Subject: Reception robot for branch lobbies

Good morning,

Our state-owned savings bank is preparing a tender for a reception and guide robot: a wheeled, humanoid greeter that talks to customers, checks their documents and leads them to a counter. We expect to take 300 a year. Bids are judged against the figures below.

It must pass doors of 800 mm clear width, turn round on the spot in a 900 mm queue lane, stand no taller than 1.75 m and weigh no more than 80 kg. It leads at 0.45 m/s or more, for eight hours on a charge, over polished floors, 1:12 ramps and 5 mm sills. It stops within 250 mm, ramps included, and never drives down a step. It stays up when somebody leans on it with 120 N at 1.2 m, from any side.

The face turns 40° to each side and nods 12° up and down. The arms only gesture. A hand may push with no more than 50 N, and must survive a 50 N pull in any direction. Children must not get their fingers into the neck or the base.

Customers use a touch screen, bank card (ISO 7810 ID-1), identity card, fingerprint, bar code and a PIN that bystanders can't read, and they take a ticket. All of this lies between 700 and 1,400 mm above the floor. Our stores hold 58 mm paper on 80 mm rolls, and 15.6-inch touch panels (picture 344.2 x 193.6 mm, VESA 75). Our wall docks touch two contacts on the robot's back, 130 and 154 mm above the floor.

Branch staff change the paper. One technician must be able to change a tyre or a drive motor without taking the body down. A dead robot must roll away by hand.

We know you as a sheet-metal and plastics workshop with no moulds for parts over 600 mm and a small assembly crew.

Kind regards,
Procurement, branch equipment

**Design reasoning**

**What the lobby asks of the base**

I take 70 kg, or 687 N, as the design mass. On a 1:12 ramp that asks for 687 x 0.083 = 57 N of thrust. The lean is harder: 120 N at 1.2 m is 144 N·m, which pulls the base outward while the 800 mm door pushes it in. I settle on 646 mm across the bumper. That leaves 77 mm on either side at the door for steering error.

Two driven wheels and one castor would stand on any floor without springs. But three contacts on a 262 mm circle put the axle 131 mm off centre, so this outline would sweep a circle of 2 x (323 + 131) = 908 mm and miss the 900 mm lane. The driven wheels therefore stand on the centre line, 436 mm apart, and the robot turns inside its own outline. Four castors on a 262 mm radius, 42° off the line of travel, hold it level.

Six contacts need a suspension. At the foot of a ramp the front castors touch 175 mm before the axle and the rear ones 215 mm behind it, so the wheels must drop 175/12 x 215/390 = 8.0 mm. They have 10.25 mm. At the crest they want 8.0 mm upward and have 7.5, so one pair of castors lifts by about a millimetre. That stays open: the spring guides must be shorter and, for the wider stance named below, the deck higher over the tyres.

Each wheel carrier slides on two rods under two springs. A spring of 2 mm wire, 20 mm mean diameter and 8 coils gives about 2.5 N/mm. Pressed from 86 to 60.25 mm, two of them give about 130 N. With the unit's own weight of about 35 N, each tyre carries 165 N. At a friction of 0.5 the pair grips with 165 N. A 5 mm sill under 63 mm castors asks for 0.64 of the front pair's load: 0.64 x 357 N x 215/390 = 126 N.

**Drive and stopping**

A 170 mm wheel at one turn a second gives 0.53 m/s. A 60 W brushless motor behind 50:1 then runs at 3,000 rpm and gives 0.19 N·m, or 7.6 N·m at the wheel with 80 % in the gears. I rate it at 5. The ramp asks for 57 x 0.085 / 2 = 2.4 N·m. The axle runs in two 6004 bearings, 16 mm between centres, with the tyre 55 mm out from the inner one. If the suspension bottoms, 343 N on a wheel becomes 343 x 55/16 = 1.2 kN on the outer bearing, against a static rating of about 5 kN.

A spring-applied brake of 0.1 N·m on each motor holds 5 N·m at the wheel without power. Both together give 118 N. That stops 70 kg in about 0.08 m on the level and 0.16 m down the ramp, before reaction time. A pull knob on the back opens both brakes by cable, so a dead robot rolls.

Two look-ahead sensors under the skirt watch the floor in front for edges, and eight floor-edge sensors flank the castors. A laser scanner looks out through a slot round the front, and ten sonar pairs cover glass and the back. The bumper floats on rubber and gives only 5 mm, so it reports a touch and cuts the drive; it doesn't absorb the robot's speed. With 50 ms of reaction the robot still runs on for 0.08 + 0.53 x 0.05 = 0.11 m, or 0.19 m down a ramp. The controller must therefore slow it to 0.04 m/s when scanner or sonars see anybody in its way within 0.5 m. Down a ramp the brakes still slow it at (118 - 57) / 70 = 0.87 m/s², so a touch then stops it in 0.04 x 0.05 + 0.04² / (2 x 0.87) = 0.003 m, and the bumper has about 4 mm left when it meets its switches. Whoever steps in nearer than 0.19 m can still be knocked harder; both knocks are to be tested, and the force of the harder one worked out, as it may ask for a deeper, softer bumper.

**A tower that carries, and a skin that doesn't**

The body is 1.1 m tall and my mouldings end at 600 mm. Moulded shells would need two tiers of panels, front and back, with a seam across the body. Laminated shells would need more hand work than a small crew has. I choose two vacuum-formed ABS shells of 3 mm, with the seam down the sides. They, the base covers and the bumpers need forming moulds over 600 mm, which must be ordered, or the parts bought in. Such a skin shouldn't carry a 120 N lean, so the load goes into four 20 x 40 aluminium posts, 1,064 mm long, between a steel deck and an aluminium top plate. Three folded shelves brace them and carry computers, fans and the arms' control board. Cross-drilled holes in the posts set the heights of shelves, cage, screen and arms, so nobody measures those at assembly.

Base covers and bumpers are formed too. Head, fascia, arm shells and screen housing fit the moulds, and need the bosses and pockets that forming can't give. Grilles and the dock's contact block are printed, as 300 a year doesn't justify tools for them. Brackets and plates are laser cut and folded; shafts and bearing housings are turned, and the wheel carriers milled.

The battery, drives and chassis plate stay low. The battery is 25.9 V and 40 Ah: 1,036 Wh against an estimated 100 W gives 10.4 hours when new.

**Hands, face and banking units**

A gesture needs one swing, so each arm is rigid, with one shoulder axis from 20° back to 70° forward. A driven elbow would add weight and a place to pinch. The gearmotor peaks at 7 N·m, or 25 N at the hand, 285 mm out. Against a grab I put a friction clutch between shaft and arm: two faces x 2,000 N x 0.2 x 12.4 mm = 9.9 N·m, so the hand gives way at about 35 N. The angle sensor reads the arm after the clutch, so a slip doesn't lose its position. A 50 N sideways pull bends the 44 x 6.35 mm aluminium spine to about 48 MPa.

The head turns on a hollow spindle. A servo on the axis would be simpler, but would block the way for the head's cables. A stepper beside it drives through a 4:1 belt: 0.45 x 4 = 1.8 N·m before losses, where swinging a 2.5 kg head asks for a few tenths. The tilt axis lies nearly under the head's centre of mass. At 15° the load is about 0.6 N·m, against 2 N·m rated from the servo. A bowl-shaped collar, curved about the tilt axis, fills the head's neck slot at every tilt.

The card, ticket, finger and code openings sit in one fascia, with the PIN pad and identity reader above them. The PIN pad lies about 40 mm inside the face and slopes 30° down toward the customer. Behind the fascia a steel cage carries the units, so they can be wired and tried on the bench.

**Wiring, assembly and service**

Power climbs the left side of the tower and signals the right, through grommets in each shelf. Two relays in series feed all drives, and each coil runs through its own contact of the stop button. The computers stay on. Every branch is fused at the power board.

The chassis and wheel units come first, then the tower, bumpers, cage, arms, neck and head, and last the shells and base covers. Four screws free the two base covers, which slide out under the skirt. With the robot jacked up by about 140 mm, the wheel comes off its axle and drops through the chassis. The jack must clamp to the chassis and have a wide foot, so that 70 kg can't tip onto the technician. The motors' tails stand 23.8 mm apart and a motor leaves its axle after 21.25 mm, but its 25 mm shaft then still stands in the carrier. Shafts cut to 23 mm would let either draw straight out. A locked rear door opens on the paper roll.

**Where it stands against the tender**

Door and lane: met at the present 646 mm. The wider stance named below takes more than 646 + 2 x 25 = 696 mm, and its clearance at the door must be checked once its size is set. Height: met, 1,550 mm, and about 1,560 with the head bowed, of 1,750. Mass: 70 kg by estimate, to be weighed. Speed: met, 0.53 m/s against 0.45. Eight hours: not shown. They allow 1,036 / 8 = 130 W, or 104 W from a pack down to 80 %, while the units are rated at about 91 W and the open brakes take 13, before motors and converter losses. The mean draw must be worked out and the battery sized to it. Ramp: met on torque, 2.4 of 5 N·m, but missed by 0.5 mm of wheel travel at the crest. Sills of 5 mm: to be tested on polished stone, where a friction below about 0.4 would stop it. Stopping: met by calculation where the tyres find a friction above 0.36, about 0.19 m down a ramp with 50 ms of reaction. Steps: to be tested. Behind the robot only the floor-edge sensors look down, so the controller must hold it to 0.1 m/s whenever it backs. It then stops in 0.1 x 0.05 + 0.1² / (2 x 0.87) = 0.011 m, even down a ramp, and the sensors reach an edge square to its way about 55 mm before the castors do.

The lean balances to the front, back and sides, but the robot swings onto its stops on the way, so that is to be tested. On the diagonals it is missed. Rubber stops at 303 mm catch the robot at 6 to 9° of lean. With the centre of mass near 443 mm high, some 0.24 m remains inside the stop: about 165 N·m. On a diagonal it tips over a castor and one stop, and I estimate 127 N·m, or 105 N at 1.2 m. A wider base cures it: castors and stops must move out until the diagonals gain (144 - 127) / 687 = 25 mm of arm and a reserve for my estimate, at a cost in door clearance and wheel travel. The robot also rocks early: castors lift at about 357 N x 0.155 m = 55 N·m, because the sprung wheels carry half the weight. The new stance must be worked out for that swing too.

Head travel: met, 45° and 15° against 40° and 12°. Hand force: met, as the motor's peak gives 25 N at the tip and 40 N at the wrist, of 50. The 50 N pull: met for spine and shaft (14.3 N·m on 14.9 mm gives 44 MPa, and the clutch springs add 11), both under half of yield; to be tested for the shells and for the clutch, whose discs begin to gape under a sideways pull. Fingers: kept out of the neck slot, and stopped by a wall behind the scanner's slot, but missed in two places. The gap under the head is open, and a small hand fits under the bumper's 36 mm. A soft gaiter, fixed to the head and free to slide on the body, must close the first, and a rubber lip that ends 4 mm above the floor the second; their drag on head drives and bumper switches is to be tested. Customer heights: met, 843 to 1,271 mm, within 700 to 1,400. Card, paper, panel and dock sizes: met, with a 55 mm slot for 54 mm cards, a 60 mm cradle for 58 mm paper, a 345.2 x 194.6 mm window, VESA 75 holes, and contacts at 130 and 154 mm. PIN privacy: to be tested with bystanders. Paper change: met, as the 80 mm roll passes a 170 x 250 mm door. Motor change: missed for a straight pull, by 25 - 23.8 = 1.2 mm, until the shafts are shortened; whether a motor can be tilted out of the carrier's 32 mm bore is to be tested. Tyre change: missed until there is a jack for it; its lift, clamps and foot must be worked out for a chassis that stands 35 mm above the floor. Rolling by hand: possible, with the force still to be measured.

The model that follows doesn't have these yet:
- Holding up its release: wider stance with its wheel travel, gaiter, rubber lip, shorter motor shafts, the controller's two speed limits.
- Due before the first tyre change: the clamping jack.

design.py (build123d, millimetres) builds the pieces and their assembly, and ends with product, the parts list, where each made piece names the folder of its shop programs. Its other words: bodies: what moves as one, the first standing still; joins: how the copies of a body hold; joints: a tree, each at 0 in the pose drawn; after: joints that move first; holds_by: the pair that keeps a setting, or hand, or load; stops: copies that meet at the end of a range; couples: gears, screws, belts and cables; rolls: how it runs on the floor; springs: their two ends; cables: drawn only; order: each copy with the way it comes from, and how far; show: about six seconds of the product at work; along: threaded on before the wire is fixed; yearly: how many are made in a year; spec: the ratings, loads, sizes and flows of such a product; drives: what moves each axis; tools: tool points with their payload. Part 1 of 6:

FILE: design.py
"""Reception and guide robot for bank lobbies. It faces -y; its left side is +x."""

import math
from bisect import bisect
from collections import namedtuple
from functools import cache

from build123d import *


# ---- Stock and standards
PLATE, SHEET, GAUGE, THIN = 4.76, 3.04, 2.28, 1.52  # metal plate and sheet
BEND_R = {PLATE: 6, SHEET: 4, GAUGE: 2.5, THIN: 2}  # inside radius for each thickness
FORMED_WALL, FORMED_DRAFT = 3, 3
MOULDED_WALL, MOULDED_DRAFT = 2.5, 1.5
INSIDE_R, ROOT_R = MOULDED_WALL / 2, 0.6  # inside corners of mouldings: between walls, and at the roots of bosses and lips
GLUE, LEAD_IN, BOARD_T, BOARD_LIFT = 0.15, 0.5, 1.6, 8
PITCH = {3: 0.5, 4: 0.7, 5: 0.8, 6: 1, 8: 1.25, 10: 1.5}
CLEAR = {3: 3.4, 4: 4.5, 5: 5.5, 6: 6.6, 10: 10.5}
CORE_TAPER, TAPPING_PILOT = 0.01, 2.4  # draft a side on moulded bosses and holes; hole for a 2.9 tapping screw
SUNK_HEAD = 2.24  # ISO 10642 head, in thread diameters
CLINCH_HOLE, CLINCH_BODY = {4: 5.4, 5: 6.4}, {4: 7.9, 5: 8.7}  # self-clinching nuts
FRONT, BACK = -1, 1
Bearing = namedtuple("Bearing", "bore outside width")
Clip = namedtuple("Clip", "groove width thickness rim lug")  # DIN 471 and DIN 472 circlips; the rim is at their mean width
B6004, B6002, B6806, B6802 = Bearing(20, 42, 12), Bearing(15, 32, 9), Bearing(30, 42, 7), Bearing(15, 24, 5)
SHAFT_CLIP = {15: Clip(14.3, 1.1, 1, 19.5, 3.6), 20: Clip(19, 1.3, 1.2, 23.4, 4), 30: Clip(28.6, 1.6, 1.5, 33.6, 5)}
BORE_CLIP = {32: Clip(33.7, 1.3, 1.2, 27, 5.4), 42: Clip(44.5, 1.85, 1.75, 36.5, 5.9)}
CLIP_LAND = 1.5
SEAT_FIT, GRINDING_STOCK = 0.01, 0.2  # on the diameter of a bearing's seat on its shaft, k5
PLUG_HOLE, PLUG_SLOT, LEAD_NOTCH = 20, (10, 18), 7  # the first two pass a moulded USB-A plug of 16 x 8; a lead is laid into the notch
WASHER_T = 2  # DIN 7349 and DIN 440, M5

# ---- Base
BUMPER_R, BUMPER_LOW, BUMPER_TOP, BUMPER_EDGE, BUMPER_OPENING = 323, 36, 78, 14, 283
BASE_R, BASE_LOW, BASE_EDGE = 313, 80, 14
BASE_SEAM_Y, BUMPER_SEAM = 95, 6  # cover and bumper are parted behind their widest place
FRONT_OPENING, REAR_OPENING, OPENING_CORNER = (180, -85), (135, 248), 10  # half width and end of the covers' openings
COVER_STUD_AT = {FRONT: (140, -150), BACK: (165, 150)}
STUD_D, STUD_PLAY, STUD_HEAD, STUD_THREAD = 7, 0.4, (11, 2.7), 7  # DIN 923 M5
LAP, LAP_Z, LAP_SCREW_X, LAP_SCREW_PITCH = (30, 76), 128, 8, 52  # joins the two covers
CHASSIS_R, CHASSIS_TOP, DECK_R, STANDOFF_H, STANDOFF_D = 315, 40, 276, 139, 15.875
EDGE_BREAK, THREAD_MOUTH = 0.4, 3.6  # chamfer and M3 countersink on the chassis plate's underside
DECK_Z = CHASSIS_TOP + STANDOFF_H
DECK_TOP = DECK_Z + PLATE
BASE_TOP = DECK_TOP + FORMED_WALL
STANDOFFS = [(266, 0), (-266, 0), (55, 260), (-55, 260), (55, -260), (-55, -260)]
END_THREAD = 14  # depth of the M5 in standoffs and rods
MOUNT_R, MOUNT_D, MOUNT_ANGLES = 295, 20, (17, -17, 80, -80, 116, -116, 163, -163)  # rubber mounts of the bumpers
BUMPER_NOTCH = (134, 58, 8)  # round each castor bracket
TIP_STOP_R, TIP_STOP_D, TIP_STOP_H, TIP_STOP_STUD = 303, 20, 20, 6  # 15 over the floor, which they meet if the robot is pushed over
LIDAR_Y, LIDAR_D, LIDAR_H, LIDAR_PCD = -222, 84, 40, 56
SONAR_Z, SONAR_PITCH, SONAR_D, SONAR_ANGLES = 98, 26, 16, (0, 45, -45, 90, -90, 135, -135, 180)
SWITCH_R, SWITCH_ANGLES, EAR_PITCH = 290, (0, 90, -90, 180), 22
CLIFF_R, CLIFF_SPREAD = 304, 15  # a floor sensor stands so many degrees to either side of each castor
PANEL_Z, PANEL_ANGLE, MAIN_SWITCH_D, SOCKET_D = 135, 18, 22, 16
FUSE_ANGLE, FUSE_D, FUSE_L, BEACON_ANGLE, BEACON_D, BEACON_L = 26, 16, 30, 12, 12, 12
RELEASE_ANGLE, RELEASE_D, RELEASE_L, RELEASE_KNOB = 35, 16, 36, 28  # the brakes' hand release
CONTACT_BLOCK, CONTACT_Y, CONTACT_Z = (100, 56), 315, 142  # the contacts lie the bumper's stroke inside it
CONTACT, CONTACT_PITCH, CONTACT_SCREW_X, WIRE_HOLE = (80, 12), 24, 30, 5
BATTERY, BATTERY_Y, PAD, PAD_CORNER, PAD_T, PAD_SQUEEZE = (160, 200, 128), 140, (140, 120), 10, 3, 1
BATTERY_SOCKETS, CLAMP_W, CLAMP_FOOT, CLAMP_LIP = [(50, 77), (-50, 77)], 110, 20, 16  # sockets for power and data
BATTERY_LEADS = (112, 224)  # their grommet in the deck, beside the clamp's way out
DRIVER, DRIVER_Y, DRIVER_HOLES, DRIVER_PLUGS = (150, 96, 31), -80, (138, 70), (102, 50)
POWER_BOARD, POWER_Y, POWER_PROPS = (196, 120), -190, [(42, -55), (-42, -55), (14, 49)]
CONTROL_BOARD, CONTROL_Y, JOINT_BOARD, JOINT_Y, BOARD_MARGIN = (104, 100), -20, (108, 110), -23, 5
VOLTS = 25.9
RAIL_PLUGS = {"+5V": {"controller": -70, "hub": -58},
              "+12V_B": {"right tape": -30, "right fan": -20, "modem": -10, "upper body": 0, "card reader": 10, "left fan": 20, "left tape": 30},
              "+12V_A": {"front computer": 54, "rear computer": 64, "printer": 74}}  # x along the power board's front edge
POWER_PLUGS = {"battery": (14, 24), "wheels": (-91, 33), "joints": (-91, 17.5), "socket": (40, 48), "dock": (62, 48), "charge": (78, 24),
               "stop": (-27, 49.5), "reset": (-10, 49.5), "relay state": (-50, 49.5), "charge state": (74, 49.5), "relay drive": (-80, 54),
               **{name: (x, -53) for plugs in RAIL_PLUGS.values() for name, x in plugs.items()}}
INPUT_PLUGS = {1: ["charge state", "floor 1", "floor 2", "floor 5", "floor 6", "bumper 1", "bumper 2", "beacon 1"],
               -1: ["relay state", "floor 3", "floor 4", "floor 7", "floor 8", "bumper 3", "bumper 4", "beacon 2"]}  # left and right
CONTROL_PLUGS = {"wheel CAN": (-31, 44), "joint CAN": (-18, 44), "battery CAN": (-5, 44), "computer": (12, 44), "5 V": (30, 44),
                 "sonars": (-21, -43), "skirt 1": (21, -43), "skirt 2": (-7, -43), "range": (7, -43), "ahead 1": (35, -43), "ahead 2": (-35, -43),
                 "relay drive": (15, -32), "release": (15, -23),
                 **{name: (44 * i, 8.5 * k - 29) for i, names in INPUT_PLUGS.items() for k, name in enumerate(names)}}
JOINT_PLUGS = {"24 V": (47, 14), "12 V": (47, 28), "left": (24, -34), "right": (-24, -34), "home": (0, -34), "CAN": (-48, 0),
               "left angle": (34, -48), "right angle": (-34, -48), "pan": (-32, 34), "tilt": (-2, 34),
               "chest": (12, 48), "head": (23, 48), "amplifier": (34, 48)}

# ---- Wheels and castors
WHEEL_D, WHEEL_W, TRACK, RIM_D, RIM_WEB, WHEEL_PCD = 170, 40, 436, 130, 8, 42  # between the motors is room to draw either out of its axle
AXLE_Z = WHEEL_D / 2
WHEEL_X = (TRACK - WHEEL_W) / 2  # inner face
CARRIER_W, CARRIER_L, CARRIER_H, CARRIER_THREAD, CARRIER_X = 38.1, 136, 63.5, 12, WHEEL_X - 10  # x of the outer face
ROD_D, ROD_Y, BUSH_D, BUSH_L, BUSH_FIT = 12.7, 50, 15.875, 19.05, 0.04
ROD_X = CARRIER_X - CARRIER_W / 2
ROD_SPIGOT_D, ROD_SPIGOT_L = 9, 4
BUSH_PLAY = 0.08  # on the rod, as a sizing ball leaves the bushes after pressing
WHEEL_SPACER = 4
WHEEL_SEAT = CLIP_LAND + BORE_CLIP[42].width + 2 * B6004.width + WHEEL_SPACER  # depth of the bearing bore
AXLE_TAIL, AXLE_COLLAR, AXLE_FLANGE_D, AXLE_FLANGE_T, AXLE_SPIGOT_D, AXLE_SPIGOT_L, AXLE_KEYED = 3, 26, 56, 6, 25, 5, 33
AXLE_X = CARRIER_X - WHEEL_SEAT - AXLE_TAIL
Gearmotor = namedtuple("Gearmotor", "flange flange_t holes screw pilot shaft shaft_l key key_top gearbox motor encoder brake", defaults=[None])
WHEEL_MOTOR = Gearmotor(60, 6, 49.5, 5, 32, 12, 25, 4, 7.8, (52, 55), (57, 52), (45, 10), (48, 15))  # DIN 6885 key 4 x 4
BRAKE_LEVER, BRAKE_Z = 44, -(WHEEL_MOTOR.flange_t + WHEEL_MOTOR.gearbox[1] + WHEEL_MOTOR.motor[1] + WHEEL_MOTOR.brake[1] / 2)
DROP_STOP_D, DROP_STOP_BORE, DROP_STOP_T, BUMP_TRAVEL = 26, 12.3, 3, 7.5
DROP_TRAVEL = AXLE_Z - CARRIER_H / 2 - CHASSIS_TOP - DROP_STOP_T
CARRIER_TOP = AXLE_Z + CARRIER_H / 2
GUIDE_D, GUIDE_FLANGE_D, GUIDE_FLANGE_T = 16.5, 24, 2
GUIDE_L = DECK_Z - CARRIER_TOP - BUMP_TRAVEL
SPRING_D, SPRING_WIRE, SPRING_COILS, SPRING_FREE = 22, 2, 8, 86
SPRING_FITTED = DECK_Z - GUIDE_FLANGE_T - CARRIER_TOP
CASTOR_R, CASTOR_ANGLES, CASTOR_D, CASTOR_W, CASTOR_TRAIL, CASTOR_H, CASTOR_ROOM = 262, (42, -42, 138, -138), 63, 20, 20, 85, 108
BRIDGE_SPAN, BRIDGE_W, BRIDGE_FOOT, BRIDGE_HOLES, CASTOR_MOUTH = 110, 44, 26, (146, 24), 70

# ---- Frame
POST_X, POST_Y, POST_W, POST_D, POST_L = 110, 55, 20, 40, 1064
POST_SLOT = [(3.1, 0), (3.1, 1.8), (5.5, 1.8), (5.5, 3.4), (2.55, 6.35)]  # half of a 6 mm T-slot: across, depth
POST_VOID = [(8.2, 2.9), (6.2, 2.9), (3, 6.1)]  # a quarter of the middle void
POST_PORT, POST_THREAD = 4.2, 18
POST_IN, POST_OUT, POST_FACE, SLOT_Y = POST_X - POST_W / 2, POST_X + POST_W / 2, POST_Y + POST_D / 2, POST_Y + POST_D / 4
INNER_SLOT_Y = POST_Y - POST_D / 4
POST_TOP = DECK_TOP + POST_L
PLATE_TOP = POST_TOP + PLATE
SHELF_Z, SHELF_Y, SHELF_FLANGE, SHELF_ROW = (450, 720, 1110), 105, 34, 20  # the screws' row lies so far under the top
BOSS_X, BOSS_D, BOSS_WELL, BOSS_FLOOR, BOSS_GAP = {FRONT: 55, BACK: 80}, 19.05, 10, 6, 0.25
INSERT_HOLE = {3: (4, 8), 4: (5, 10)}  # diameter and depth for heat-set inserts
HARNESS_X, HARNESS_D, GROMMET_BORE, SENSOR_LEAD_Y = 72, 28, 23, -50
ROOF_Z, ROOF_R, ROOF_SCREW_Z, ROOF_FLANGE_X, ROOF_FLANGE_TOP = 226, 273, 268, 118, 278
WALL_Y, WALL_ENDS = -1, (294, 275)  # the slot wall's half length at its foot and under the roof
AHEAD_X, AHEAD_Y, AHEAD_DIP = 125, -198, 30  # the look-ahead sensors' tabs on the slot's roof, and how steeply they look down
AHEAD_TAB, AHEAD_RELIEF, AHEAD_RISE, AHEAD_SENSOR, AHEAD_LENS = (36, 28), 5, 17, (30, 16, 10), 9
COMPUTER, COMPUTER_Y, COMPUTER_HOLES = (104, 92, 52), 50, (88, 76)
FAN, FAN_T, FAN_HOLES, FAN_AT, GUARD_T = 60, 25, 50, [(36, 56), (-36, 56)], 1.6
AIR_SLOT, AIR_SLOT_PITCH = 7.5, 11
UNIT_HOLES, MODEM_AT, HUB_AT, AMPLIFIER_AT = 60, (44, -58), (-44, -58), (0, 68)
UNIT_ROWS, PORT_PITCH = {"Modem": (12,), "USB hub": (7, 18, 29), "Amplifier": (7, 18)}, 18  # heights of the rows of three sockets
COMPUTER_ROWS, COMPUTER_PORT_PITCH = (14, 31), 24

# ---- Body. Rows: z, half width, depth to the front, depth to the back, fullness in front, fullness behind
Skin = namedtuple("Skin", "rows dome_from dome_fullness draft")
TORSO = Skin([
    (150, 312, 314, 312, 2, 2), (188, 300, 303, 300, 2, 2), (222, 284, 289, 283, 2, 2), (260, 261, 268, 256, 2.05, 2),
    (310, 238, 248, 228, 2.15, 2.05), (410, 212, 225, 197, 2.35, 2.15), (540, 195, 210, 177, 2.5, 2.25), (680, 185, 202, 166, 2.5, 2.3),
    (820, 182, 199, 162, 2.5, 2.3), (930, 181, 194, 159, 2.5, 2.3), (1040, 180, 180, 156, 2.5, 2.35), (1130, 180, 162, 152, 2.55, 2.5),
    (1206, 180, 146, 146, 2.6, 2.6), (1298, 180, 132, 132, 2.6, 2.6)], 1206, 3.2, FORMED_DRAFT)
TORSO_TOP, SEAM = TORSO.rows[-1][0], 0.5
HEM_Z = {FRONT: 222, BACK: 188}  # the scanner looks out under the front hem
SHAFT_HOLE = 50  # for the shoulder housings and the neck spindle
STRIP_TOP, STRIP_W, STRIP_END = (176.2, 1170), 28, 10  # the strip behind each side seam: x and z of its top
STRIP_BENDS = [(150, 2900, 0.6), (230, 2450, 6.3), (30, 810, 8.5), (10, 320, 17.5)]  # straight run, radius, angle
SEAM_SCREW_Y, SEAM_SCREW_Z = 10, (350, 610, 870, 1130)
LIGHT_Y, LIGHT_Z, LIGHT_L, LIGHT_W, LIGHT_FLANGE, LIGHT_T = -56, 667, 520, 42, 6, 5
TAPE_SOCKET, TAPE_SOCKET_AT = (8, 10, 7), (195.5, 440)  # on the light tape; x and z
SKIRT_SONAR = (151, 549)  # x, z
RANGER_Z, RANGER_D = 392, 24
DEPTH_Z, DEPTH_PITCH, DEPTH_LENS = 759, 24, 10
GRILLE_S, GRILLE_FROM_SEAM, GRILLE_T, GRILLE_HOLE, GRILLE_PITCH = 1260, 0.25, 1.5, 2.5, 3.7
GRILLE, GRILLE_CORNER = [(26, -24), (24, 38), (-26, 30), (-26, -44)], 10  # about the speaker: to the back, up the shoulder
SPEAKER_D, SPEAKER_CONE, SPEAKER_RIM_T, SPEAKER_L, SPEAKER_SEAT, SOUND_HOLE = 36, 33, 3, 14, -6, 42
CHEST_WINDOW = (208, 116, 6, 1173)  # width, height, corner, z; behind the screen
DOOR, DOOR_Z, DOOR_GAP, DOOR_OPEN = (170, 250, 20), 915, 1, 100
VENT, VENT_Z = (90, 6.5), (812, 826, 840, 990, 1004, 1018)
HINGE_L, HINGE_LEAF, HINGE_T, HINGE_KNUCKLE, HINGE_HOLES = 120, 16, 2, 7, (22, 90)
LOCK_X, LOCK_D, LOCK_L, LOCK_TURN, DOOR_STOP, DOOR_STOP_Z = -62, 19, 18, 90, (24, 50), 985
STOP_BUTTON_Z, STOP_BUTTON_D, RESET_X, RESET_D = 1160, 22, 55, 16

# ---- Service fascia and banking units
FASCIA_W, FASCIA_LOW, FASCIA_TOP, FASCIA_CORNERS, FASCIA_GAP = 276, 776, 1058, (42, 12), 1
CAGE_Y, CAGE_LOW, CAGE_TOP, CAGE_SCREW_Z = -115, 742, 1078, (770, 1050)
TAB_X, TAB_W, TAB_Z = 78, 18, (766, 1068)
ID_X, ID_Z, ID_READER, ID_FLOOR, ID_FACE = -47, 996, (100, 102), -158, -188
PIN_X, PIN_W, PIN_TOP, PIN_BACK_Z, PIN_SLOPE, PIN_PAD = 72, 84, 1043, 974, 30, (74, 54, 6)
CARD_X, CARD_Z, CARD_MOUTH, CARD_BODY = -68, 858, (59, 21), (62, 30)  # the mouth takes ISO 7810 ID-1 cards, 54 wide
TICKET_Z, TICKET_SLOT, PRINTER_Z, PRINTER_BODY = 862, (60, 4), 870, (66, 50)  # for 58 mm paper
ROLL_D, ROLL_W, ROLL_Y = 80, 58, -52
SCANNER_X, FINGER_Z, FINGER_PAD, CODE_Z, CODE_D = 97, 885, (24, 30), 853, 19
EYE_Z, EYE_D = 815, 11
MODULE_EAR, SENSOR_HOLES = 9, 18  # from a unit's body to its screws, and between those of a small one
MODULE_GAP = 1  # round a unit where it comes through the fascia or the shell

# ---- Chest screen
SCREEN, SCREEN_DEPTH, SCREEN_CORNER, SCREEN_AT, SCREEN_TILT = (368, 241), 30, 6, (0, -197, 1175), 8
GLASS_T, VESA = 2, 75  # VESA MIS-D 75, M4
PICTURE, PICTURE_MARGIN = (344.2, 193.6), 0.5  # the whole active area of a stock 15.6 in panel
CHEST_PANEL, CHEST_LEADS_D = (360, 224), 40
BRACKET_H, BRACKET_REACH, BRACKET_END_Y, BRACKET_SCREW_Z = 96, 125, -55, (1138, 1190)
SCREEN_PLATE_H, SCREEN_EAR, SCREEN_EAR_HOLES = 92, 25, (60, 17)
CHEST_PORTS = {"touch": (0, -11), "video": (0, 0), "12 V": (0, 11)}

# ---- Arms. Rows: along the arm, half width, inner depth, outer depth, inner fullness, outer fullness
SHOULDER_Z, ARM_X, ARM_ANGLE, ARM_RANGE = 1208, 207, 42, (-20, 70)
UPPER_ARM = Skin([(-182, 35, 19, 24, 3, 2.3), (-150, 39, 19, 28, 3, 2.3), (-95, 44, 19, 35, 3, 2.3), (-40, 44, 19, 38, 3, 2.3),
                  (0, 42, 19, 38, 3, 2.3), (39, 40, 19, 38, 3, 2.3)], 0, 2.4, 2)
HAND = Skin([(165, 34, 19, 24, 3, 2.3), (200, 38, 19, 26, 3, 2.3), (240, 42, 19, 28, 3, 2.3), (285, 42, 19, 28, 3, 2.3)], 240, 2.4, 2)
WRIST, WRIST_GAP, ARM_SEAM = 173, 3, 0.2
LIMB_END = {"upper arm": WRIST_GAP / 2 - WRIST, "hand": WRIST_GAP / 2 + WRIST}
ARM_SCREWS, HAND_SCREWS = (-60, -140), (198, 246)
SPINE_HUB, SPINE_W, SPINE_T, LUG_W, LUG_BORE, OVERTRAVEL = 56, 44, 6.35, 14, 34, 5
SHOULDER_MOTOR = Gearmotor(50, 5, 40, 4, 25, 8, 22, 3, 5.4, (42, 46), (42, 43), (36, 10))  # DIN 6885 key 3 x 3
SIDE_PLATE, SIDE_SCREW_Z = (112, 72), (10, -26)
HOUSING_X = POST_OUT + PLATE
HOUSING_L, HOUSING_D, HOUSING_FLANGE_D, HOUSING_FLANGE_T, HOUSING_SPIGOT_D, HOUSING_SPIGOT_L = 73, 48, 68, 11, 34, 4.5
LUG_END = ARM_X + SPINE_T / 2 - HOUSING_X
SHOULDER_SPACER, SHAFT_RELIEF = 40, 14.7
SHOULDER_SEAT = CLIP_LAND + BORE_CLIP[32].width + 2 * B6002.width + SHOULDER_SPACER
SHAFT_X, SHAFT_COLLAR, SHAFT_KEYED, SHAFT_BORE_L = 123, 19, 12, 24
CLUTCH_D, FRICTION_T, CLUTCH_FLANGE_T, DISC_SPRING_H, DISC_SPRINGS = 32, 1.5, 3.5, 1.82, 5
CLUTCH_THREAD, CLUTCH_PITCH, CLUTCH_FLATS, CLUTCH_NUT_T = 14, 1.5, 12, 7
PRESSURE_X = ARM_X + SPINE_T / 2 + FRICTION_T
CLUTCH_NUT_X = PRESSURE_X + SHEET + DISC_SPRINGS * DISC_SPRING_H
SHAFT_END = CLUTCH_NUT_X + 2 * CLUTCH_NUT_T + 1
ANGLE_R, ANGLE_W, ANGLE_HEAD_T, ANGLE_EAR_T, ANGLE_EARS, ANGLE_THREAD = 20.5, 6.5, 3.5, 1.5, 36, 7  # the arm's angle sensor
MAGNET_T, MAGNET_ARC, LEAD_WAY_D, LEAD_WAY_DEPTH, LEAD_WAY_L = 1.5, 116, 12.7, 3.2, 28

# ---- Neck; heights from the top plate
PAN_RANGE, TILT_RANGE, TILT_OVERTRAVEL = 45, 15, 1.5
TILT_Y, TILT_Z = -42, 1380  # the tilt axis lies forward of the neck, nearly under the head's centre of mass
PAN_BODY_D, PAN_FLANGE_D, PAN_FLANGE_T, PAN_PCD, PAN_LOW, PAN_SPACER, PAN_SHOULDER = 50, 68, 5, 59, -17.5, 6, 39.5
PAN_SEAT_Z = PAN_FLANGE_T - 2 * B6806.width - PAN_SPACER
SPINDLE_D, SPINDLE_BORE, SPINDLE_LOW, SPINDLE_TOP, SPINDLE_PCD, SPINDLE_COLLAR = 32, 19, -19, 82, 26, 33.8
PULLEY_Z, PULLEY_TEETH, PINION_TEETH, BELT_PITCH, BELT_W, BELT_T, BELT_CENTRES = 12, 72, 18, 3, 9, 1.2, 78.25  # HTD 3M-300-9
PULLEY_HUB, FINGER_H, FINGER_D, FINGER_L, FINGER_SEAT = 46, 29, 8, 40, 7.98
BUFFER_R, BUFFER_D, BUFFER_THREAD, BUFFER_STUD = 47, 16, 8, 6
HOME_R, HOME_GAP = 43, 1
STEPPER, STEPPER_HOLES, STEPPER_PILOT, STEPPER_SHAFT = 42, 31, 22, 5  # NEMA 17
TOP_PLATE = [(122, 78), (40, 112), (-40, 112), (-122, 78), (-122, -78), (122, -78)]
COLLAR_D, COLLAR_WALL, COLLAR_GAP, COLLAR_SCREW_X, COLLAR_BOSS_L, COLLAR_TOWER = 88, 2, 1.5, 22, 12, 9
THROAT_Y, THROAT_CORNER = -23, 6  # the collar's flat front stays 25 from the edge of the head's slot
APRON_R, NAPE_R = (68, 62.5), (113.5, 91.5)  # the collar's shields, about the tilt axis: in the middle and at the sides
SHIELD_W, SHIELD_Y, SHIELD_RIM = 87, (-84, 120), [(24, -4), (72, 39)]  # in plan; the rim's y and height over the yoke's foot
YOKE_Z = PLATE_TOP + SPINDLE_TOP
YOKE_IN, YOKE_W, YOKE_OVER, YOKE_THREAD = 40, 44, 39, 9
TILT_STOP_R, TILT_STOP_D, TILT_STOP_L, TILT_STOP_STUD = 27, 8, 10, 4.5
YOKE_OUT = YOKE_IN + PLATE
SERVO_HOLES, SERVO_SHAFT, SERVO_KEY, SERVO_KEY_TOP = [(10, 20), (-10, 20), (10, 31), (-10, 31)], 6, 2, 4
CHEEK_IN, CHEEK_H, CHEEK_BACK, FOOT_X, FOOT_END, FOOT_SCREWS, WELL_PITCH = 51, 72, 55, 71, 82, 54, 26
HUB_D, HUB_FLANGE_D, HUB_FLANGE_T, HUB_PCD, HUB_ANGLES, PIN_BORE = 17.5, 34, 3, 26, (-55, 0, 55), 11.5

# ---- Head. Rows: y, half width, lowest z, highest z, fullness
HEAD = [(-122, 158, 1314, 1524, 2.8), (-100, 160, 1313, 1533, 2.8), (-70, 162, 1312, 1541, 2.8), (-35, 163.5, 1311, 1546.5, 2.8),
        (0, 165, 1310, 1550, 2.8)]
HEAD_EDGE, HEAD_BACK, HEAD_BACK_FULLNESS, HEAD_SEAM = 5, 122, 2.3, 0.4
NAPE = 0.22  # slope by which the underside rises behind the seam
LIP_L, LIP_DEPTH, LIP_PLAY = 3, 1.3, 0.2  # the back shell laps into the front one
FACE_Y, FACE_Z, FACE, FACE_FULLNESS, FACE_FLOOR = HEAD[0][0], 1420, (300, 196), 2.8, 2
FACE_PLAY = 0.3  # round the window in its rebate
FACE_PICTURE, FACE_DISPLAY = (217, 136), (230, 148, 15)
DISPLAY_Y = FACE_Y + GLASS_T + FACE_FLOOR
WEB_Y = DISPLAY_Y + FACE_DISPLAY[2]
CAMERA_Z, CAMERA_D, INFRARED_Z, INFRARED_X, INFRARED_D = 1504, 8, 1335, (-22, -8, 8, 22), 6
FACE_BOSSES, HEAD_PLATE_W = [(54, 1505), (-54, 1505), (54, 1335), (-54, 1335)], 122
FACE_PORTS = {"video": (-18, -7), "12 V": (-18, 7), "camera": (0, 7), "infrared": (0, -7), "microphones": (18, 7)}
INFRARED_LEAD_X = 24
NECK_SLOT, NECK_SLOT_DRAFT = (94, 134), 4  # its sides open toward the seam
EAR_Z, EAR_D, EAR_ROOT, EAR_RIM, EAR_TIP, EAR_HOLE_R = 1430, 96, 147, 164, 171, 36
CROWN_Y, CROWN, CROWN_T = -80, (80, 50), 1.5
MICROPHONE_X, MICROPHONE_HOLE, ARRAY, ARRAY_HOLES = (-24, -8, 8, 24), 2.5, (62, 18, 7), 32
GASKET, GASKET_CORNER, GASKET_HOLE, ARRAY_DEPTH = (62, 13), 3, 5, 4.6  # the array's face lies so far under the crown
ARRAY_BRACKET_W, ARRAY_BRACKET_Z = 86, 1485


# ======================================================================== Places and features

def spot(at, out=(0, 0, 1), across=None):
    """A place on a face, with z pointing out of it."""
    return Location(Plane(at, x_dir=across, z_dir=out))


def flat(points, z=0, up=1):
    """Places on a level face."""
    return [spot((x, y, z), (0, 0, up), (1, 0, 0)) for x, y in points]


def upright(points, y, out=FRONT):
    """Places at (x, z) on a face that looks to the front or the back."""
    return [spot((x, y, z), (0, out, 0), (1, 0, 0)) for x, z in points]


def sideways(points, x, out=1):
    """Places at (y, z) on a face that looks to the side."""
    return [spot((x, y, z), (out, 0, 0), (0, 1, 0)) for y, z in points]


def corners(width, depth, centre=(0, 0)):
    return [(centre[0] + i * width / 2, centre[1] + j * depth / 2) for i in (1, -1) for j in (1, -1)]


def pair(pitch, centre=(0, 0)):
    return [(centre[0] + i * pitch / 2, centre[1]) for i in (1, -1)]


def polar(r, angle, centre=(0, 0)):
    return centre[0] + r * math.cos(math.radians(angle)), centre[1] + r * math.sin(math.radians(angle))


def circle_of(pcd, count, first=45, centre=(0, 0)):
    return [polar(pcd / 2, first + 360 * k / count, centre) for k in range(count)]


def within(frames, places):
    """Every place in every frame."""
    return [frame * place for frame in frames for place in places]


def plan(places):
    return [(place.position.X, place.position.Y) for place in places]


def holes(d, depth, places):
    """Round holes that go in from the places."""
    with Locations(*places):
        Cylinder(d / 2, depth, align=(Align.CENTER, Align.CENTER, Align.MAX), mode=Mode.SUBTRACT)


def blind_threads(d, depth, places):
    """Tapped holes with their core holes three pitches deeper."""
    holes(d, depth, places)
    holes(d - PITCH[d], depth + 3 * PITCH[d], places)


def countersinks(d, depth, places, mouth=None):
    """Holes for ISO 10642 screws."""
    r = (mouth or SUNK_HEAD * d) / 2
    holes(CLEAR[d], depth, places)
    with Locations(*places):
        Cone(0, r, r, align=(Align.CENTER, Align.CENTER, Align.MAX), mode=Mode.SUBTRACT)


def bosses(d, length, places):
    """Drafted bosses that widen from their seats at the places."""
    with BuildPart() as cones:
        with Locations(*places):
            Cone(d / 2, d / 2 + CORE_TAPER * length, length, align=(Align.CENTER, Align.CENTER, Align.MIN))
    return cones.part


def pilots(d, depth, places):
    """The cores of drafted holes that go in from the places."""
    return bosses(d - 2 * CORE_TAPER * depth, depth, [place * Pos(0, 0, -depth) for place in places])


def pad(width, depth, low, high, at=((0, 0),), corner=0, plane=Plane.XY, mode=Mode.ADD):
    """A rectangle at each point of the plane, extruded from low to high."""
    with BuildSketch(plane.offset(low)) as outline:
        with Locations(*at):
            RectangleRounded(width, depth, corner) if corner else Rectangle(width, depth)
    extrude(outline.sketch, high - low, dir=plane.z_dir, mode=mode)


def disc(d, low, high, at=((0, 0),), plane=Plane.XY, mode=Mode.ADD):
    """A circle at each point of the plane, extruded from low to high."""
    with BuildSketch(plane.offset(low)) as outline:
        with Locations(*at):
            Circle(d / 2)
    extrude(outline.sketch, high - low, dir=plane.z_dir, mode=mode)


def sector(r, width, arc, low, high):
    """A piece of a ring of mean radius r, which lies evenly about +x."""
    with BuildSketch(Plane.XZ.rotated((0, 0, -arc / 2))) as section:
        with Locations((r, (low + high) / 2)):
            Rectangle(width, high - low)
    revolve(section.sketch, Axis.Z, arc)


def stepped(start, *steps, bore=False, lead_in=LEAD_IN):
    """The (r, z) line of a shaft or bore from start through steps of (diameter, end), with a lead-in at each edge."""
    line, way = [], 1 if bore else -1
    for k, (d, end) in enumerate(steps):
        r, begin = d / 2, steps[k - 1][1] if k else start
        breaks = [min(lead_in, abs(steps[j][0] - d) / 4) * ((steps[j][0] - d) * way > 0) if 0 <= j < len(steps) else lead_in for j in (k - 1, k + 1)]
        line += [(r + way * breaks[0], begin), (r, begin + breaks[0])] if breaks[0] else [(r, begin)]
        line += [(r, end - breaks[1]), (r + way * breaks[1], end)] if breaks[1] else [(r, end)]
    return line


def turned(outside, inside=None, mode=Mode.ADD):
    """What lies between two (r, z) lines, revolved about z."""
    inside = inside or [(0, outside[0][1]), (0, outside[-1][1])]
    with BuildSketch(Plane.XZ) as section:
        Polygon(*outside, *inside[::-1], align=None)
    revolve(section.sketch, Axis.Z, mode=mode)


def groove(seat, clip, z):
    """A circlip's groove from z upward, in a shaft or bore of that diameter."""
    near, far = sorted((clip.groove / 2, seat / 2 + math.copysign(1, seat - clip.groove)))
    turned([(far, z), (far, z + clip.width)], [(near, z), (near, z + clip.width)], Mode.SUBTRACT)


def folded(points, t):
    """The section of sheet that lies to the left of a line of corners, with its bend radii."""
    line = [Vector(*p) for p in points]
    ways = [(b - a).normalized() for a, b in zip(line, line[1:])]
    lefts = [Vector(-w.Y, w.X) for w in ways]
    other = [p + (a + b) * (t / (1 + a.dot(b))) for p, a, b in zip(line, [lefts[0], *lefts], [*lefts, lefts[-1]])]
    section = Face(Wire.make_polygon(line + other[::-1]))
    for k, (a, b) in enumerate(zip(ways, ways[1:]), 1):
        inner, outer = (other[k], line[k]) if a.cross(b).Z > 0 else (line[k], other[k])
        for corner, r in ((inner, BEND_R[t]), (outer, BEND_R[t] + t)):
            section = section.fillet_2d(r, [section.vertices().sort_by_distance(corner)[0]])
    return section


def fold(points, t, plane, low, high):
    """Bent sheet whose section lies in the plane, from low to high along its normal."""
    extrude(plane.offset(low) * folded(points, t), high - low, dir=plane.z_dir)


# ======================================================================== Sculpted skins

def blend(rows, x):
    """The row at x, on smooth curves through the rows that never overshoot them."""
    k = min(max(bisect([row[0] for row in rows], x) - 1, 0), len(rows) - 2)
    rates = [[(b - a) / (rows[i + 1][0] - rows[i][0]) for a, b in zip(rows[i], rows[i + 1])] for i in (max(k - 1, 0), k, min(k + 1, len(rows) - 2))]
    first, last = ([2 * p * q / (p + q) if p * q > 0 else 0 for p, q in zip(*rates[i:i + 2])] for i in (0, 1))
    h = rows[k + 1][0] - rows[k][0]
    t = (x - rows[k][0]) / h
    return [(1 + 2 * t) * (1 - t) ** 2 * a + t * (1 - t) ** 2 * h * p + t * t * (3 - 2 * t) * b + t * t * (t - 1) * h * q
            for a, b, p, q in zip(rows[k], rows[k + 1], first, last)]


def oval(angle, fullness):
    """A point of the unit superellipse; fullness 2 is a circle."""
    c, s = math.cos(angle), math.sin(angle)
    r = (abs(c) ** fullness + abs(s) ** fullness) ** (-1 / fullness)
    return r * c, r * s


def skin_point(skin, side, s, t):
    """A point of the half on that side of the seam y = 0: s runs up along z and over the dome, t from seam to seam (0 to pi)."""
    dome = skin.rows[-1][0] - skin.dome_from
    size, rise = oval(max(s - skin.dome_from, 0) / dome, skin.dome_fullness)
    z = min(s, skin.dome_from) + rise * dome
    _, half, front, back, front_fullness, back_fullness = blend(skin.rows, z)
    u, v = oval(t, front_fullness if side == FRONT else back_fullness)
    depth, lean = size * v * (front if side == FRONT else back), math.tan(math.radians(skin.draft))
    x = size * half * abs(u) - lean * depth * (1 - v) ** 3 if v > 0 else size * half - lean * depth
    return Vector(math.copysign(x, u), side * depth, z - lean * depth * rise)


def skin_normal(skin, side, s, t):
    along = skin_point(skin, side, s + 0.1, t) - skin_point(skin, side, s - 0.1, t)
    across = skin_point(skin, side, s, t + 0.001) - skin_point(skin, side, s, t - 0.001)
    return across.cross(along).normalized() * side


def curve(points, closed=False):
    return Edge.make_spline(points, periodic=closed, parameters=list(range(len(points) + closed)))


@cache
def skin_body(skin_name, side, depth=0):
    """The solid half under a skin, so deep below its surface. It runs past the seam, and the further the deeper it lies."""
    skin = SKINS[skin_name]
    start, dome = skin.rows[0][0] - depth, skin.rows[-1][0] - skin.dome_from
    stations, past = [skin.dome_from + 1.41 * dome], 2 + 4 * depth if skin is TORSO else 1 + depth / 2
    while (s := stations[-1]) - (step := dome / 8 + 0.16 * min(max(skin.dome_from - s, 0), s - start + 70)) > start + step / 2:
        stations.append(s - step)
    sections = []
    for s in [start, *stations[::-1]]:
        over, row = math.atan(past / abs(skin_point(skin, side, s, math.pi / 2).Y)), []
        for t in (-over + (math.pi + 2 * over) * k / 20 for k in range(21)):
            n = skin_normal(skin, side, s, t)
            inward = Vector(n.X, n.Y) / (1 - n.Z ** 2) if s == start else Vector(0, 0, 1) if s == stations[0] else n
            row.append(skin_point(skin, side, s, t) - inward * depth)
        sections.append(Wire([curve(row), Edge.make_line(row[-1], row[0])]))
    return Solid.make_loft(sections)


def patch(surface, rows, columns, near, far):
    """A piece of a surface, from near to far below it. surface(row, column) gives a point and its normal."""
    sections = []
    for row in rows:
        grid = [surface(row, column) for column in columns]
        top, bottom = ([p - n * depth for p, n in grid] for depth in (near, far))
        if row in (rows[0], rows[-1]):
            end = Plane(top[0], z_dir=(top[-1] - top[0]).cross(grid[len(grid) // 2][1]))
            top, bottom = ([p.project_to_plane(end) for p in line] for line in (top, bottom))
        sections.append(Wire([curve(top), Edge.make_line(top[-1], bottom[-1]), curve(bottom[::-1]), Edge.make_line(bottom[0], top[0])]))
    return Solid.make_loft(sections)


def spread(first, last, count):
    return [first + (last - first) * k / (count - 1) for k in range(count)]


def torso_surface(s, t):
    """Point and normal of the body: t runs from the left seam over the front (positive) or the back (negative)."""
    side = FRONT if t >= 0 else BACK
    normal = skin_normal(TORSO, side, s, abs(t))
    return skin_point(TORSO, side, s, abs(t)), normal if t else Vector(normal.X, 0, normal.Z).normalized()


def on_torso(side, x, z, depth=0):
    """The place at x and z on the body's surface, or on the surface so deep under it; z points out, x runs level."""
    s, low, high = z, 0, math.pi
    for _ in range(30):
        t = (low + high) / 2
        normal = skin_normal(TORSO, side, s, t)
        point = skin_point(TORSO, side, s, t) - normal * depth
        low, high = (t, high) if point.X > x else (low, t)
        s += z - point.Z
    return spot(point, normal, Vector(0, 0, 1).cross(normal))


def head_ring(y, inset=0, size=1):
    """Points round the head at y, so far inside its surface."""
    _, half, low, high, fullness = blend(HEAD, min(y, 0))
    low += NAPE * max(y, 0)
    ring = (oval(k * math.pi / 16 - math.pi / 2, fullness) for k in range(32))
    return [Vector(size * (half - inset) * u, y, (low + high) / 2 + size * ((high - low) / 2 - inset) * v) for u, v in ring]


@cache
def head_body(side, depth=0):
    """The solid front or back of the head, so deep below its surface; a room runs past the seam."""
    if side == FRONT and not depth:
        edge = [(FACE_Y + HEAD_EDGE * (1 - math.cos(a)), HEAD_EDGE * (1 - math.sin(a))) for a in spread(0.2, math.pi / 2, 4)]
        rings = [head_ring(FACE_Y, edge[0][1])] + [head_ring(y, inset) for y, inset in edge[1:]] + [head_ring(y)
            for y in (-114, -110, -105, -99, *spread(-92, -HEAD_SEAM, 12))]
    elif side == FRONT:
        rings = [head_ring(y, depth) for y in spread(DISPLAY_Y - FACE_FLOOR * (1 - depth / MOULDED_WALL), 0, 9)[:-1]]
        rings.append([p + Vector(0, 1, 0) for p in head_ring(0, depth - 0.05)])
    else:
        lean, rings = math.tan(math.radians(MOULDED_DRAFT + 1)), []
        for size, rise in (oval(a, HEAD_BACK_FULLNESS) for a in spread(0, 1.46, 14)):
            y = rise * (HEAD_BACK - depth)
            rings.append(head_ring(y or (0 if depth else HEAD_SEAM), depth + lean * y * (1 - rise) ** 2, size))
        if depth:
            past = rings[1][0].Y
            rings.insert(0, [p - Vector(0, past, 0) for p in head_ring(0, depth - lean * past / 2)])
    return Solid.make_loft([Wire([curve(ring, closed=True)]) for ring in rings])


def head_lap(depth, low, high):
    """A drafted plug across the head's seam from y = low to high, which lies so deep below the surface at the seam."""
    rings = ([p + Vector(0, y, 0) for p in head_ring(0, depth - 0.07 * y)] for y in (low, high))
    return Solid.make_loft([Wire([curve(ring, closed=True)]) for ring in rings], ruled=True)


def crown_surface(y, x):
    """Point and normal on top of the head."""
    def point(y, x):
        _, half, low, high, fullness = blend(HEAD, y)
        return Vector(x, y, (low + high) / 2 + (high - low) / 2 * (1 - abs(x / half) ** fullness) ** (1 / fullness))
    return point(y, x), (point(y, x + 0.1) - point(y, x - 0.1)).cross(point(y + 0.1, x) - point(y - 0.1, x)).normalized()


def on_base(angle, z):
    """The place on the base cover's wall at that angle from the front; z points out of it."""
    r = BASE_R - (z - BASE_LOW) * math.tan(math.radians(FORMED_DRAFT))
    return Rot(0, 0, angle) * Pos(0, -r, z) * Rot(90 - FORMED_DRAFT, 0, 0)


SKINS = {"torso": TORSO, "upper arm": UPPER_ARM, "hand": HAND}
FACING = Plane.XZ  # sketches in (x, z) that are extruded toward the front
SIDEWAYS = Plane.YZ  # sketches in (y, z) that are extruded toward the left side

# ======================================================================== Where things stand

SIDES = [Location(), Rot(0, 0, 180)]  # left, right
OUTWARD, TURN_OVER = Rot(0, 90, 0), Rot(180, 0, 0)
AXLES = [side * Pos(0, 0, AXLE_Z) for side in SIDES]
CARRIERS = [axle * Pos(ROD_X, 0, 0) for axle in AXLES]
RODS = [(side * ROD_X, side * y) for side in (1, -1) for y in (ROD_Y, -ROD_Y)]
BRIDGES = [Rot(0, 0, angle) * Pos(0, -CASTOR_R, 0) for angle in CASTOR_ANGLES]
CASTORS = plan(BRIDGES)
MOUNTS = [polar(MOUNT_R, angle - 90) for angle in MOUNT_ANGLES]
TIP_STOPS = circle_of(2 * TIP_STOP_R, 4, 0)
SWITCHES = [Rot(0, 0, angle) * Pos(0, -SWITCH_R, CHASSIS_TOP) for angle in SWITCH_ANGLES]
CLIFF_ANGLES = [angle + k * CLIFF_SPREAD for angle in CASTOR_ANGLES for k in (-1, 1)]
CLIFFS = [Rot(0, 0, angle) * Pos(0, -CLIFF_R, CHASSIS_TOP) for angle in CLIFF_ANGLES]
CLAMP_X = BATTERY[0] / 2 + 0.5
CLAMP_HOLES = corners(2 * (CLAMP_X + CLAMP_FOOT - 7), CLAMP_W - 24, (0, BATTERY_Y))
BATTERY_PLUGS = [(x, BATTERY_Y + y) for x, y in BATTERY_SOCKETS]
LIDAR_HOLES = circle_of(LIDAR_PCD, 4, centre=(0, LIDAR_Y))
LIDAR_LEAD = (0, LIDAR_Y + 20)
COVER_STUDS = [(i * x, y) for x, y in COVER_STUD_AT.values() for i in (1, -1)]
LAP_ANGLE = math.degrees(math.acos(BASE_SEAM_Y / on_base(0, LAP_Z).position.Y))
LAPS = [on_base(LAP_ANGLE, LAP_Z), on_base(-LAP_ANGLE, LAP_Z) * Rot(0, 0, 180)]  # x runs to the back
LAP_SCREWS = [(LAP_SCREW_X, j * LAP_SCREW_PITCH / 2) for j in (1, -1)]
LOOKOUTS = [Pos(x, y, ROOF_Z) * Rot(90 + AHEAD_DIP, 0, 0) * Pos(0, AHEAD_RISE, 0) for x, y in pair(2 * AHEAD_X, (0, AHEAD_Y))]
POSTS = corners(2 * POST_X, 2 * POST_Y)
POST_PORTS = [(x, y + j * POST_D / 4) for x, y in POSTS for j in (1, -1)]
HARNESS_HOLES = pair(2 * HARNESS_X)
DECK_HOLES = HARNESS_HOLES + pair(2 * HARNESS_X, (0, SENSOR_LEAD_Y)) + [BATTERY_LEADS]
BASE_SONARS = [on_base(angle, SONAR_Z) for angle in SONAR_ANGLES]
SKIRT_SONARS = [on_torso(FRONT, i * SKIRT_SONAR[0], SKIRT_SONAR[1]) for i in (1, -1)]
MAIN_SWITCH, SOCKET = on_base(180 - PANEL_ANGLE, PANEL_Z), on_base(180 + PANEL_ANGLE, PANEL_Z)
MAIN_FUSE, CHARGE_FUSE = on_base(180 - FUSE_ANGLE, PANEL_Z), on_base(180 + FUSE_ANGLE, PANEL_Z)
RELEASE = on_base(180 + RELEASE_ANGLE, PANEL_Z)
BEACONS = [on_base(180 - i * BEACON_ANGLE, PANEL_Z) for i in (1, -1)]
CONTACTS = upright([(0, CONTACT_Z + j * CONTACT_PITCH / 2) for j in (1, -1)], CONTACT_Y, BACK)
RANGER, STOP_BUTTON, RESET = on_torso(FRONT, 0, RANGER_Z), on_torso(BACK, 0, STOP_BUTTON_Z), on_torso(BACK, RESET_X, STOP_BUTTON_Z)
HINGE, LOCK = on_torso(BACK, DOOR[0] / 2, DOOR_Z), on_torso(BACK, LOCK_X, DOOR_Z)
HINGE_SCREWS = corners(*HINGE_HOLES)  # two in the door's leaf, then two in the shell's
GRILLES = [spot(at, out, Vector(0, 0, 1).cross(out))
           for at, out in (torso_surface(GRILLE_S, t) for t in (GRILLE_FROM_SEAM, math.pi - GRILLE_FROM_SEAM))]
CROWN_AT = spot(*crown_surface(CROWN_Y, 0), (1, 0, 0))
ARRAY_AT = CROWN_AT * Pos(0, 0, -ARRAY_DEPTH - ARRAY[2])
SCREEN_FRAME = Pos(SCREEN_AT) * Rot(90 - SCREEN_TILT, 0, 0)
PIN_FLOOR = Pos(PIN_X, CAGE_Y - MOULDED_WALL, PIN_BACK_Z) * Rot(PIN_SLOPE, 0, 0) * Pos(0, -PIN_PAD[1] / 2 - 4, 0)
SHOULDERS = [side * Pos(0, 0, SHOULDER_Z) for side in SIDES]
ARMS = [Pos(i * ARM_X, 0, SHOULDER_Z) * Rot(-ARM_ANGLE, 0, 0) * Rot(0, 0, -90 * i) for i in (1, -1)]  # z up the arm, y outward
HANDS = [arm * Rot(0, 180, 0) for arm in ARMS]
NECK = Pos(0, 0, PLATE_TOP)
TILTS = [spot((0, TILT_Y, TILT_Z), (i, 0, 0), (0, 1, 0)) for i in (1, -1)]  # z outward, x to the back
TILT_STOPS = within(TILTS, flat([(0, TILT_STOP_R)], YOKE_OUT))  # over the axis on the left, under it on the right
STEPPER_AT = NECK * Pos(0, BELT_CENTRES, -PLATE) * Rot(0, 0, 45)  # turned, so that the belt covers none of its screws
STEPPER_SCREWS = within([STEPPER_AT], flat(corners(STEPPER_HOLES, STEPPER_HOLES), PLATE))
BUFFER_ANGLE = PAN_RANGE + OVERTRAVEL + math.degrees(math.asin((BUFFER_D + FINGER_D) / 2 / BUFFER_R))
BUFFERS = [polar(BUFFER_R, -90 + i * BUFFER_ANGLE) for i in (1, -1)]
COMPUTER_SCREWS = [p for j in (FRONT, BACK) for p in corners(*COMPUTER_HOLES, (0, j * COMPUTER_Y))]
FAN_SCREWS = [p for at in FAN_AT for p in corners(FAN_HOLES, FAN_HOLES, at)]
CARD_SCREWS = [(CARD_X, CARD_Z + j * (CARD_BODY[1] / 2 + MODULE_EAR)) for j in (1, -1)]

PRINTER_SCREWS = [(0, PRINTER_Z + j * (PRINTER_BODY[1] / 2 + MODULE_EAR)) for j in (1, -1)]
SENSORS = {"finger": (SCANNER_X, FINGER_Z), "code": (SCANNER_X, CODE_Z), "eye": (0, EYE_Z), "depth": (0, DEPTH_Z)}
SENSOR_SCREWS = {name: pair(UNIT_HOLES if name == "depth" else SENSOR_HOLES, at) for name, at in SENSORS.items()}
FASCIA_SCREWS = [(i * TAB_X, z) for z in TAB_Z for i in (1, -1)]
ID_SCREWS = pair(60, (ID_X, ID_Z))
BACK_WELLS, CHEEK_SCREWS = (corners(2 * FOOT_X, pitch, (0, TILT_Z)) for pitch in (WELL_PITCH, FOOT_SCREWS))
CAMERA_SCREWS, INFRARED_SCREWS, MICROPHONE_SCREWS = pair(20, (0, CAMERA_Z)), pair(30, (0, INFRARED_Z)), pair(74, (0, ARRAY_BRACKET_Z))


def board_holes(size, centre=(0, 0)):
    return corners(size[0] - 2 * BOARD_MARGIN, size[1] - 2 * BOARD_MARGIN, centre)


BOARD_FEET = {"Power board": flat([(x, y + POWER_Y) for x, y in board_holes(POWER_BOARD) + POWER_PROPS], CHASSIS_TOP),
              "Base controller": flat(board_holes(CONTROL_BOARD, (0, CONTROL_Y)), DECK_TOP),
              "Joint board": flat(board_holes(JOINT_BOARD, (0, JOINT_Y)), SHELF_Z[2])}
SMALL_THREADS = plan(BOARD_FEET["Power board"] + within(SWITCHES + CLIFFS, flat(pair(EAR_PITCH))))  # M3 in the chassis plate


def seam_screws(i, j=BACK):
    """Places on the back shell beside its seam on side i; with j = FRONT, their mirror images before the seam."""
    places = []
    for z in SEAM_SCREW_Z:
        near, out = torso_surface(z, -SEAM_SCREW_Y / blend(TORSO.rows, z)[3])
        at = min((hit for hit, _ in skin_body("torso", BACK).find_intersection_points(Axis(near, out))), key=lambda hit: (hit - near).length)
        places.append(spot(*((i * v.X, j * v.Y, v.Z) for v in (at + out * 0.03, out))))
    return places


def outer_sides(points, x=POST_OUT):
    """Places at (y, z) that look outward on both sides."""
    return [place for i in (1, -1) for place in sideways(points, i * x, i)]


def boss_place(side, level, i=1):
    """A shell boss stands on a shelf's flange, with the low side of its mitre toward its own +x. Gives its place, length and mitre."""
    x, z = i * BOSS_X[side], SHELF_Z[level] - SHELF_ROW
    wall = Plane(on_torso(side, x, z, FORMED_WALL + BOSS_GAP))
    place = spot((x, side * SHELF_Y, z), (0, side, 0), (wall.z_dir.X, 0, wall.z_dir.Z))
    return place, abs(wall.origin.Y) - SHELF_Y, wall.z_dir.get_angle(Vector(0, side, 0))


BOSSES = {side: [boss_place(side, level, i)[0] for level in range(3) for i in (1, -1)] for side in (FRONT, BACK)}
SCREEN_EARS = pair(SCREEN_EAR_HOLES[0], (0, -SCREEN_DEPTH - SCREEN_EAR_HOLES[1]))
SCREEN_EAR_X = POST_IN + 0.1 + GAUGE
SIDE_SCREWS = [(i * INNER_SLOT_Y, z) for z in SIDE_SCREW_Z for i in (1, -1)]
ANGLE_SCREWS = [polar(ANGLE_R, i * ANGLE_EARS) for i in (1, -1)]


# ======================================================================== Base

@cache
def chassis_blank():
    """Its rim stops the bumper before the switches bottom. A wheel comes off its spigot and drops through its slot."""
    with BuildPart() as plate:
        with BuildSketch(Plane.XY.offset(-PLATE)):
            Circle(CHASSIS_R)
            with Locations(*pair(TRACK + AXLE_SPIGOT_L)):
                RectangleRounded(WHEEL_W + AXLE_SPIGOT_L + 12, WHEEL_D + 6, 8, mode=Mode.SUBTRACT)
            with Locations(*BRIDGES):
                Circle(CASTOR_ROOM / 2, mode=Mode.SUBTRACT)
                Rectangle(CASTOR_MOUTH, CASTOR_ROOM, align=(Align.CENTER, Align.MAX), mode=Mode.SUBTRACT)
            with Locations(*plan(CLIFFS)):
                Circle(5, mode=Mode.SUBTRACT)
            with GridLocations(24, 1, 7, 1):  # air inlets under the motors
                SlotOverall(50, 8, rotation=90, mode=Mode.SUBTRACT)
        extrude(amount=PLATE)
        holes(CLEAR[5], PLATE, flat(STANDOFFS + MOUNTS))
        holes(ROD_SPIGOT_D, PLATE, flat(RODS))
        holes(6, PLATE, flat(TIP_STOPS))
        holes(5, PLATE, flat(plan(within(BRIDGES, flat(corners(*BRIDGE_HOLES)))) + CLAMP_HOLES))
        holes(4, PLATE, flat(corners(*DRIVER_HOLES, (0, DRIVER_Y))))
        holes(3, PLATE, flat(SMALL_THREADS))
    return plate.part


def chassis_rims(plate):
    """The outline, the slots and the floor sensors' windows on the underside, where hands take hold to lift the robot."""
    underside = plate.faces().sort_by(Axis.Z)[0]
    return [underside.outer_wire(), *(wire for wire in underside.inner_wires() if wire.bounding_box().size.Y > ROD_SPIGOT_D + LEAD_IN)]


def make_chassis_plate():
    with BuildPart() as plate:
        add(chassis_blank())
        chamfer([edge for rim in chassis_rims(plate.part) for edge in rim.edges()], EDGE_BREAK)
        with Locations(*flat(SMALL_THREADS, -PLATE, -1)):
            Cone(0, THREAD_MOUTH / 2, THREAD_MOUTH / 2, align=(Align.CENTER, Align.CENTER, Align.MAX), mode=Mode.SUBTRACT)
    return plate.part


def make_castor_bracket():
    """A bridge over the castor's swivel room; z = 0 is the chassis plate's top."""
    leg, foot, top = BRIDGE_SPAN / 2, BRIDGE_SPAN / 2 + BRIDGE_FOOT, CASTOR_H - CHASSIS_TOP
    with BuildPart() as bracket:
        fold([(-foot, 0), (-leg, 0), (-leg, top), (leg, top), (leg, 0), (foot, 0)], PLATE, FACING, -BRIDGE_W / 2, BRIDGE_W / 2)
        holes(CLEAR[10], PLATE, flat([(0, 0)], top + PLATE))
        holes(CLEAR[5], PLATE, flat(corners(*BRIDGE_HOLES), PLATE))
    return bracket.part


STANDOFF_OUTSIDE = stepped(0, (STANDOFF_D, STANDOFF_H))
ROD_OUTSIDE = stepped(-ROD_SPIGOT_L, (ROD_SPIGOT_D - 0.03, 0), (ROD_D, STANDOFF_H))


def pillar(outside):
    """A bar between chassis plate and deck, tapped at both ends."""
    with BuildPart() as bar:
        turned(outside)
        blind_threads(5, END_THREAD, flat([(0, 0)], STANDOFF_H) + flat([(0, 0)], outside[0][1], -1))
    return bar.part


def make_standoff():
    return pillar(STANDOFF_OUTSIDE)


def make_guide_rod():
    """Its spigot stands in a reamed hole of the chassis plate, which sets the pitch of a pair."""
    return pillar(ROD_OUTSIDE)


def make_wheel_carrier():
    """Two bushes slide on each rod; the bearings go in from +x and the motor is piloted in -x."""
    face, clip = CARRIER_W / 2, BORE_CLIP[B6004.outside]
    outer = sideways([(0, 0)], face)
    with BuildPart() as carrier:
        Box(CARRIER_W, CARRIER_L, CARRIER_H)
        holes(WHEEL_MOTOR.pilot, CARRIER_W, outer)
        holes(B6004.outside, WHEEL_SEAT, outer)
        holes(BUSH_D, CARRIER_H, flat([(0, ROD_Y), (0, -ROD_Y)], CARRIER_H / 2))
        mouths = carrier.edges().filter_by(GeomType.CIRCLE)
        chamfer(mouths.group_by(Axis.Z)[-1] + mouths.group_by(Axis.Z)[0] + mouths.filter_by(lambda e: abs(e.arc_center.X) > face - 0.1), LEAD_IN)
        disc(clip.groove, face - CLIP_LAND - clip.width, face - CLIP_LAND, plane=SIDEWAYS, mode=Mode.SUBTRACT)
        blind_threads(5, CARRIER_THREAD, sideways(corners(WHEEL_MOTOR.holes, WHEEL_MOTOR.holes), -face, -1))
    return carrier.part


AXLE_FACE = WHEEL_X - AXLE_X
AXLE_OUTSIDE = stepped(0, (B6004.bore + SEAT_FIT, AXLE_TAIL + 2 * B6004.width + WHEEL_SPACER), (AXLE_COLLAR, AXLE_FACE - AXLE_FLANGE_T),
                       (AXLE_FLANGE_D, AXLE_FACE), (AXLE_SPIGOT_D - 0.05, AXLE_FACE + AXLE_SPIGOT_L))
AXLE_INSIDE = stepped(0, (WHEEL_MOTOR.shaft, AXLE_KEYED), (17, AXLE_FACE + AXLE_SPIGOT_L), bore=True)
AXLE_GROOVE = (B6004.bore, SHAFT_CLIP[20], AXLE_TAIL - SHAFT_CLIP[20].width)


def make_wheel_axle():
    with BuildPart() as axle:
        turned(AXLE_OUTSIDE, AXLE_INSIDE)
        groove(*AXLE_GROOVE)
        pad(WHEEL_MOTOR.key_top, WHEEL_MOTOR.key, 0, AXLE_KEYED, [(WHEEL_MOTOR.key_top / 2, 0)], mode=Mode.SUBTRACT)
        holes(5, AXLE_FLANGE_T, flat(circle_of(WHEEL_PCD, 4), AXLE_FACE))
    return axle.part


def spacer_lines(bearing, length):
    """A tube between the outer rings of two bearings."""
    return stepped(0, (bearing.outside - 0.1, length), lead_in=0.3), stepped(0, (bearing.outside - 5, length), bore=True, lead_in=0.3)


def inner_spacer_lines(bearing, d, length):
    """A tube between the inner rings. It takes the press's force past the balls, to a piloted anvil in the motor's bore."""
    return stepped(0, (d, length), lead_in=0.3), stepped(0, (bearing.bore + 0.2, length), bore=True, lead_in=0.3)


def bearing_spacer(lines):
    with BuildPart() as spacer:
        turned(*lines)
    return spacer.part


def make_wheel_spacer():
    return bearing_spacer(spacer_lines(B6004, WHEEL_SPACER))


def make_wheel_inner_spacer():
    return bearing_spacer(inner_spacer_lines(B6004, AXLE_COLLAR, WHEEL_SPACER))
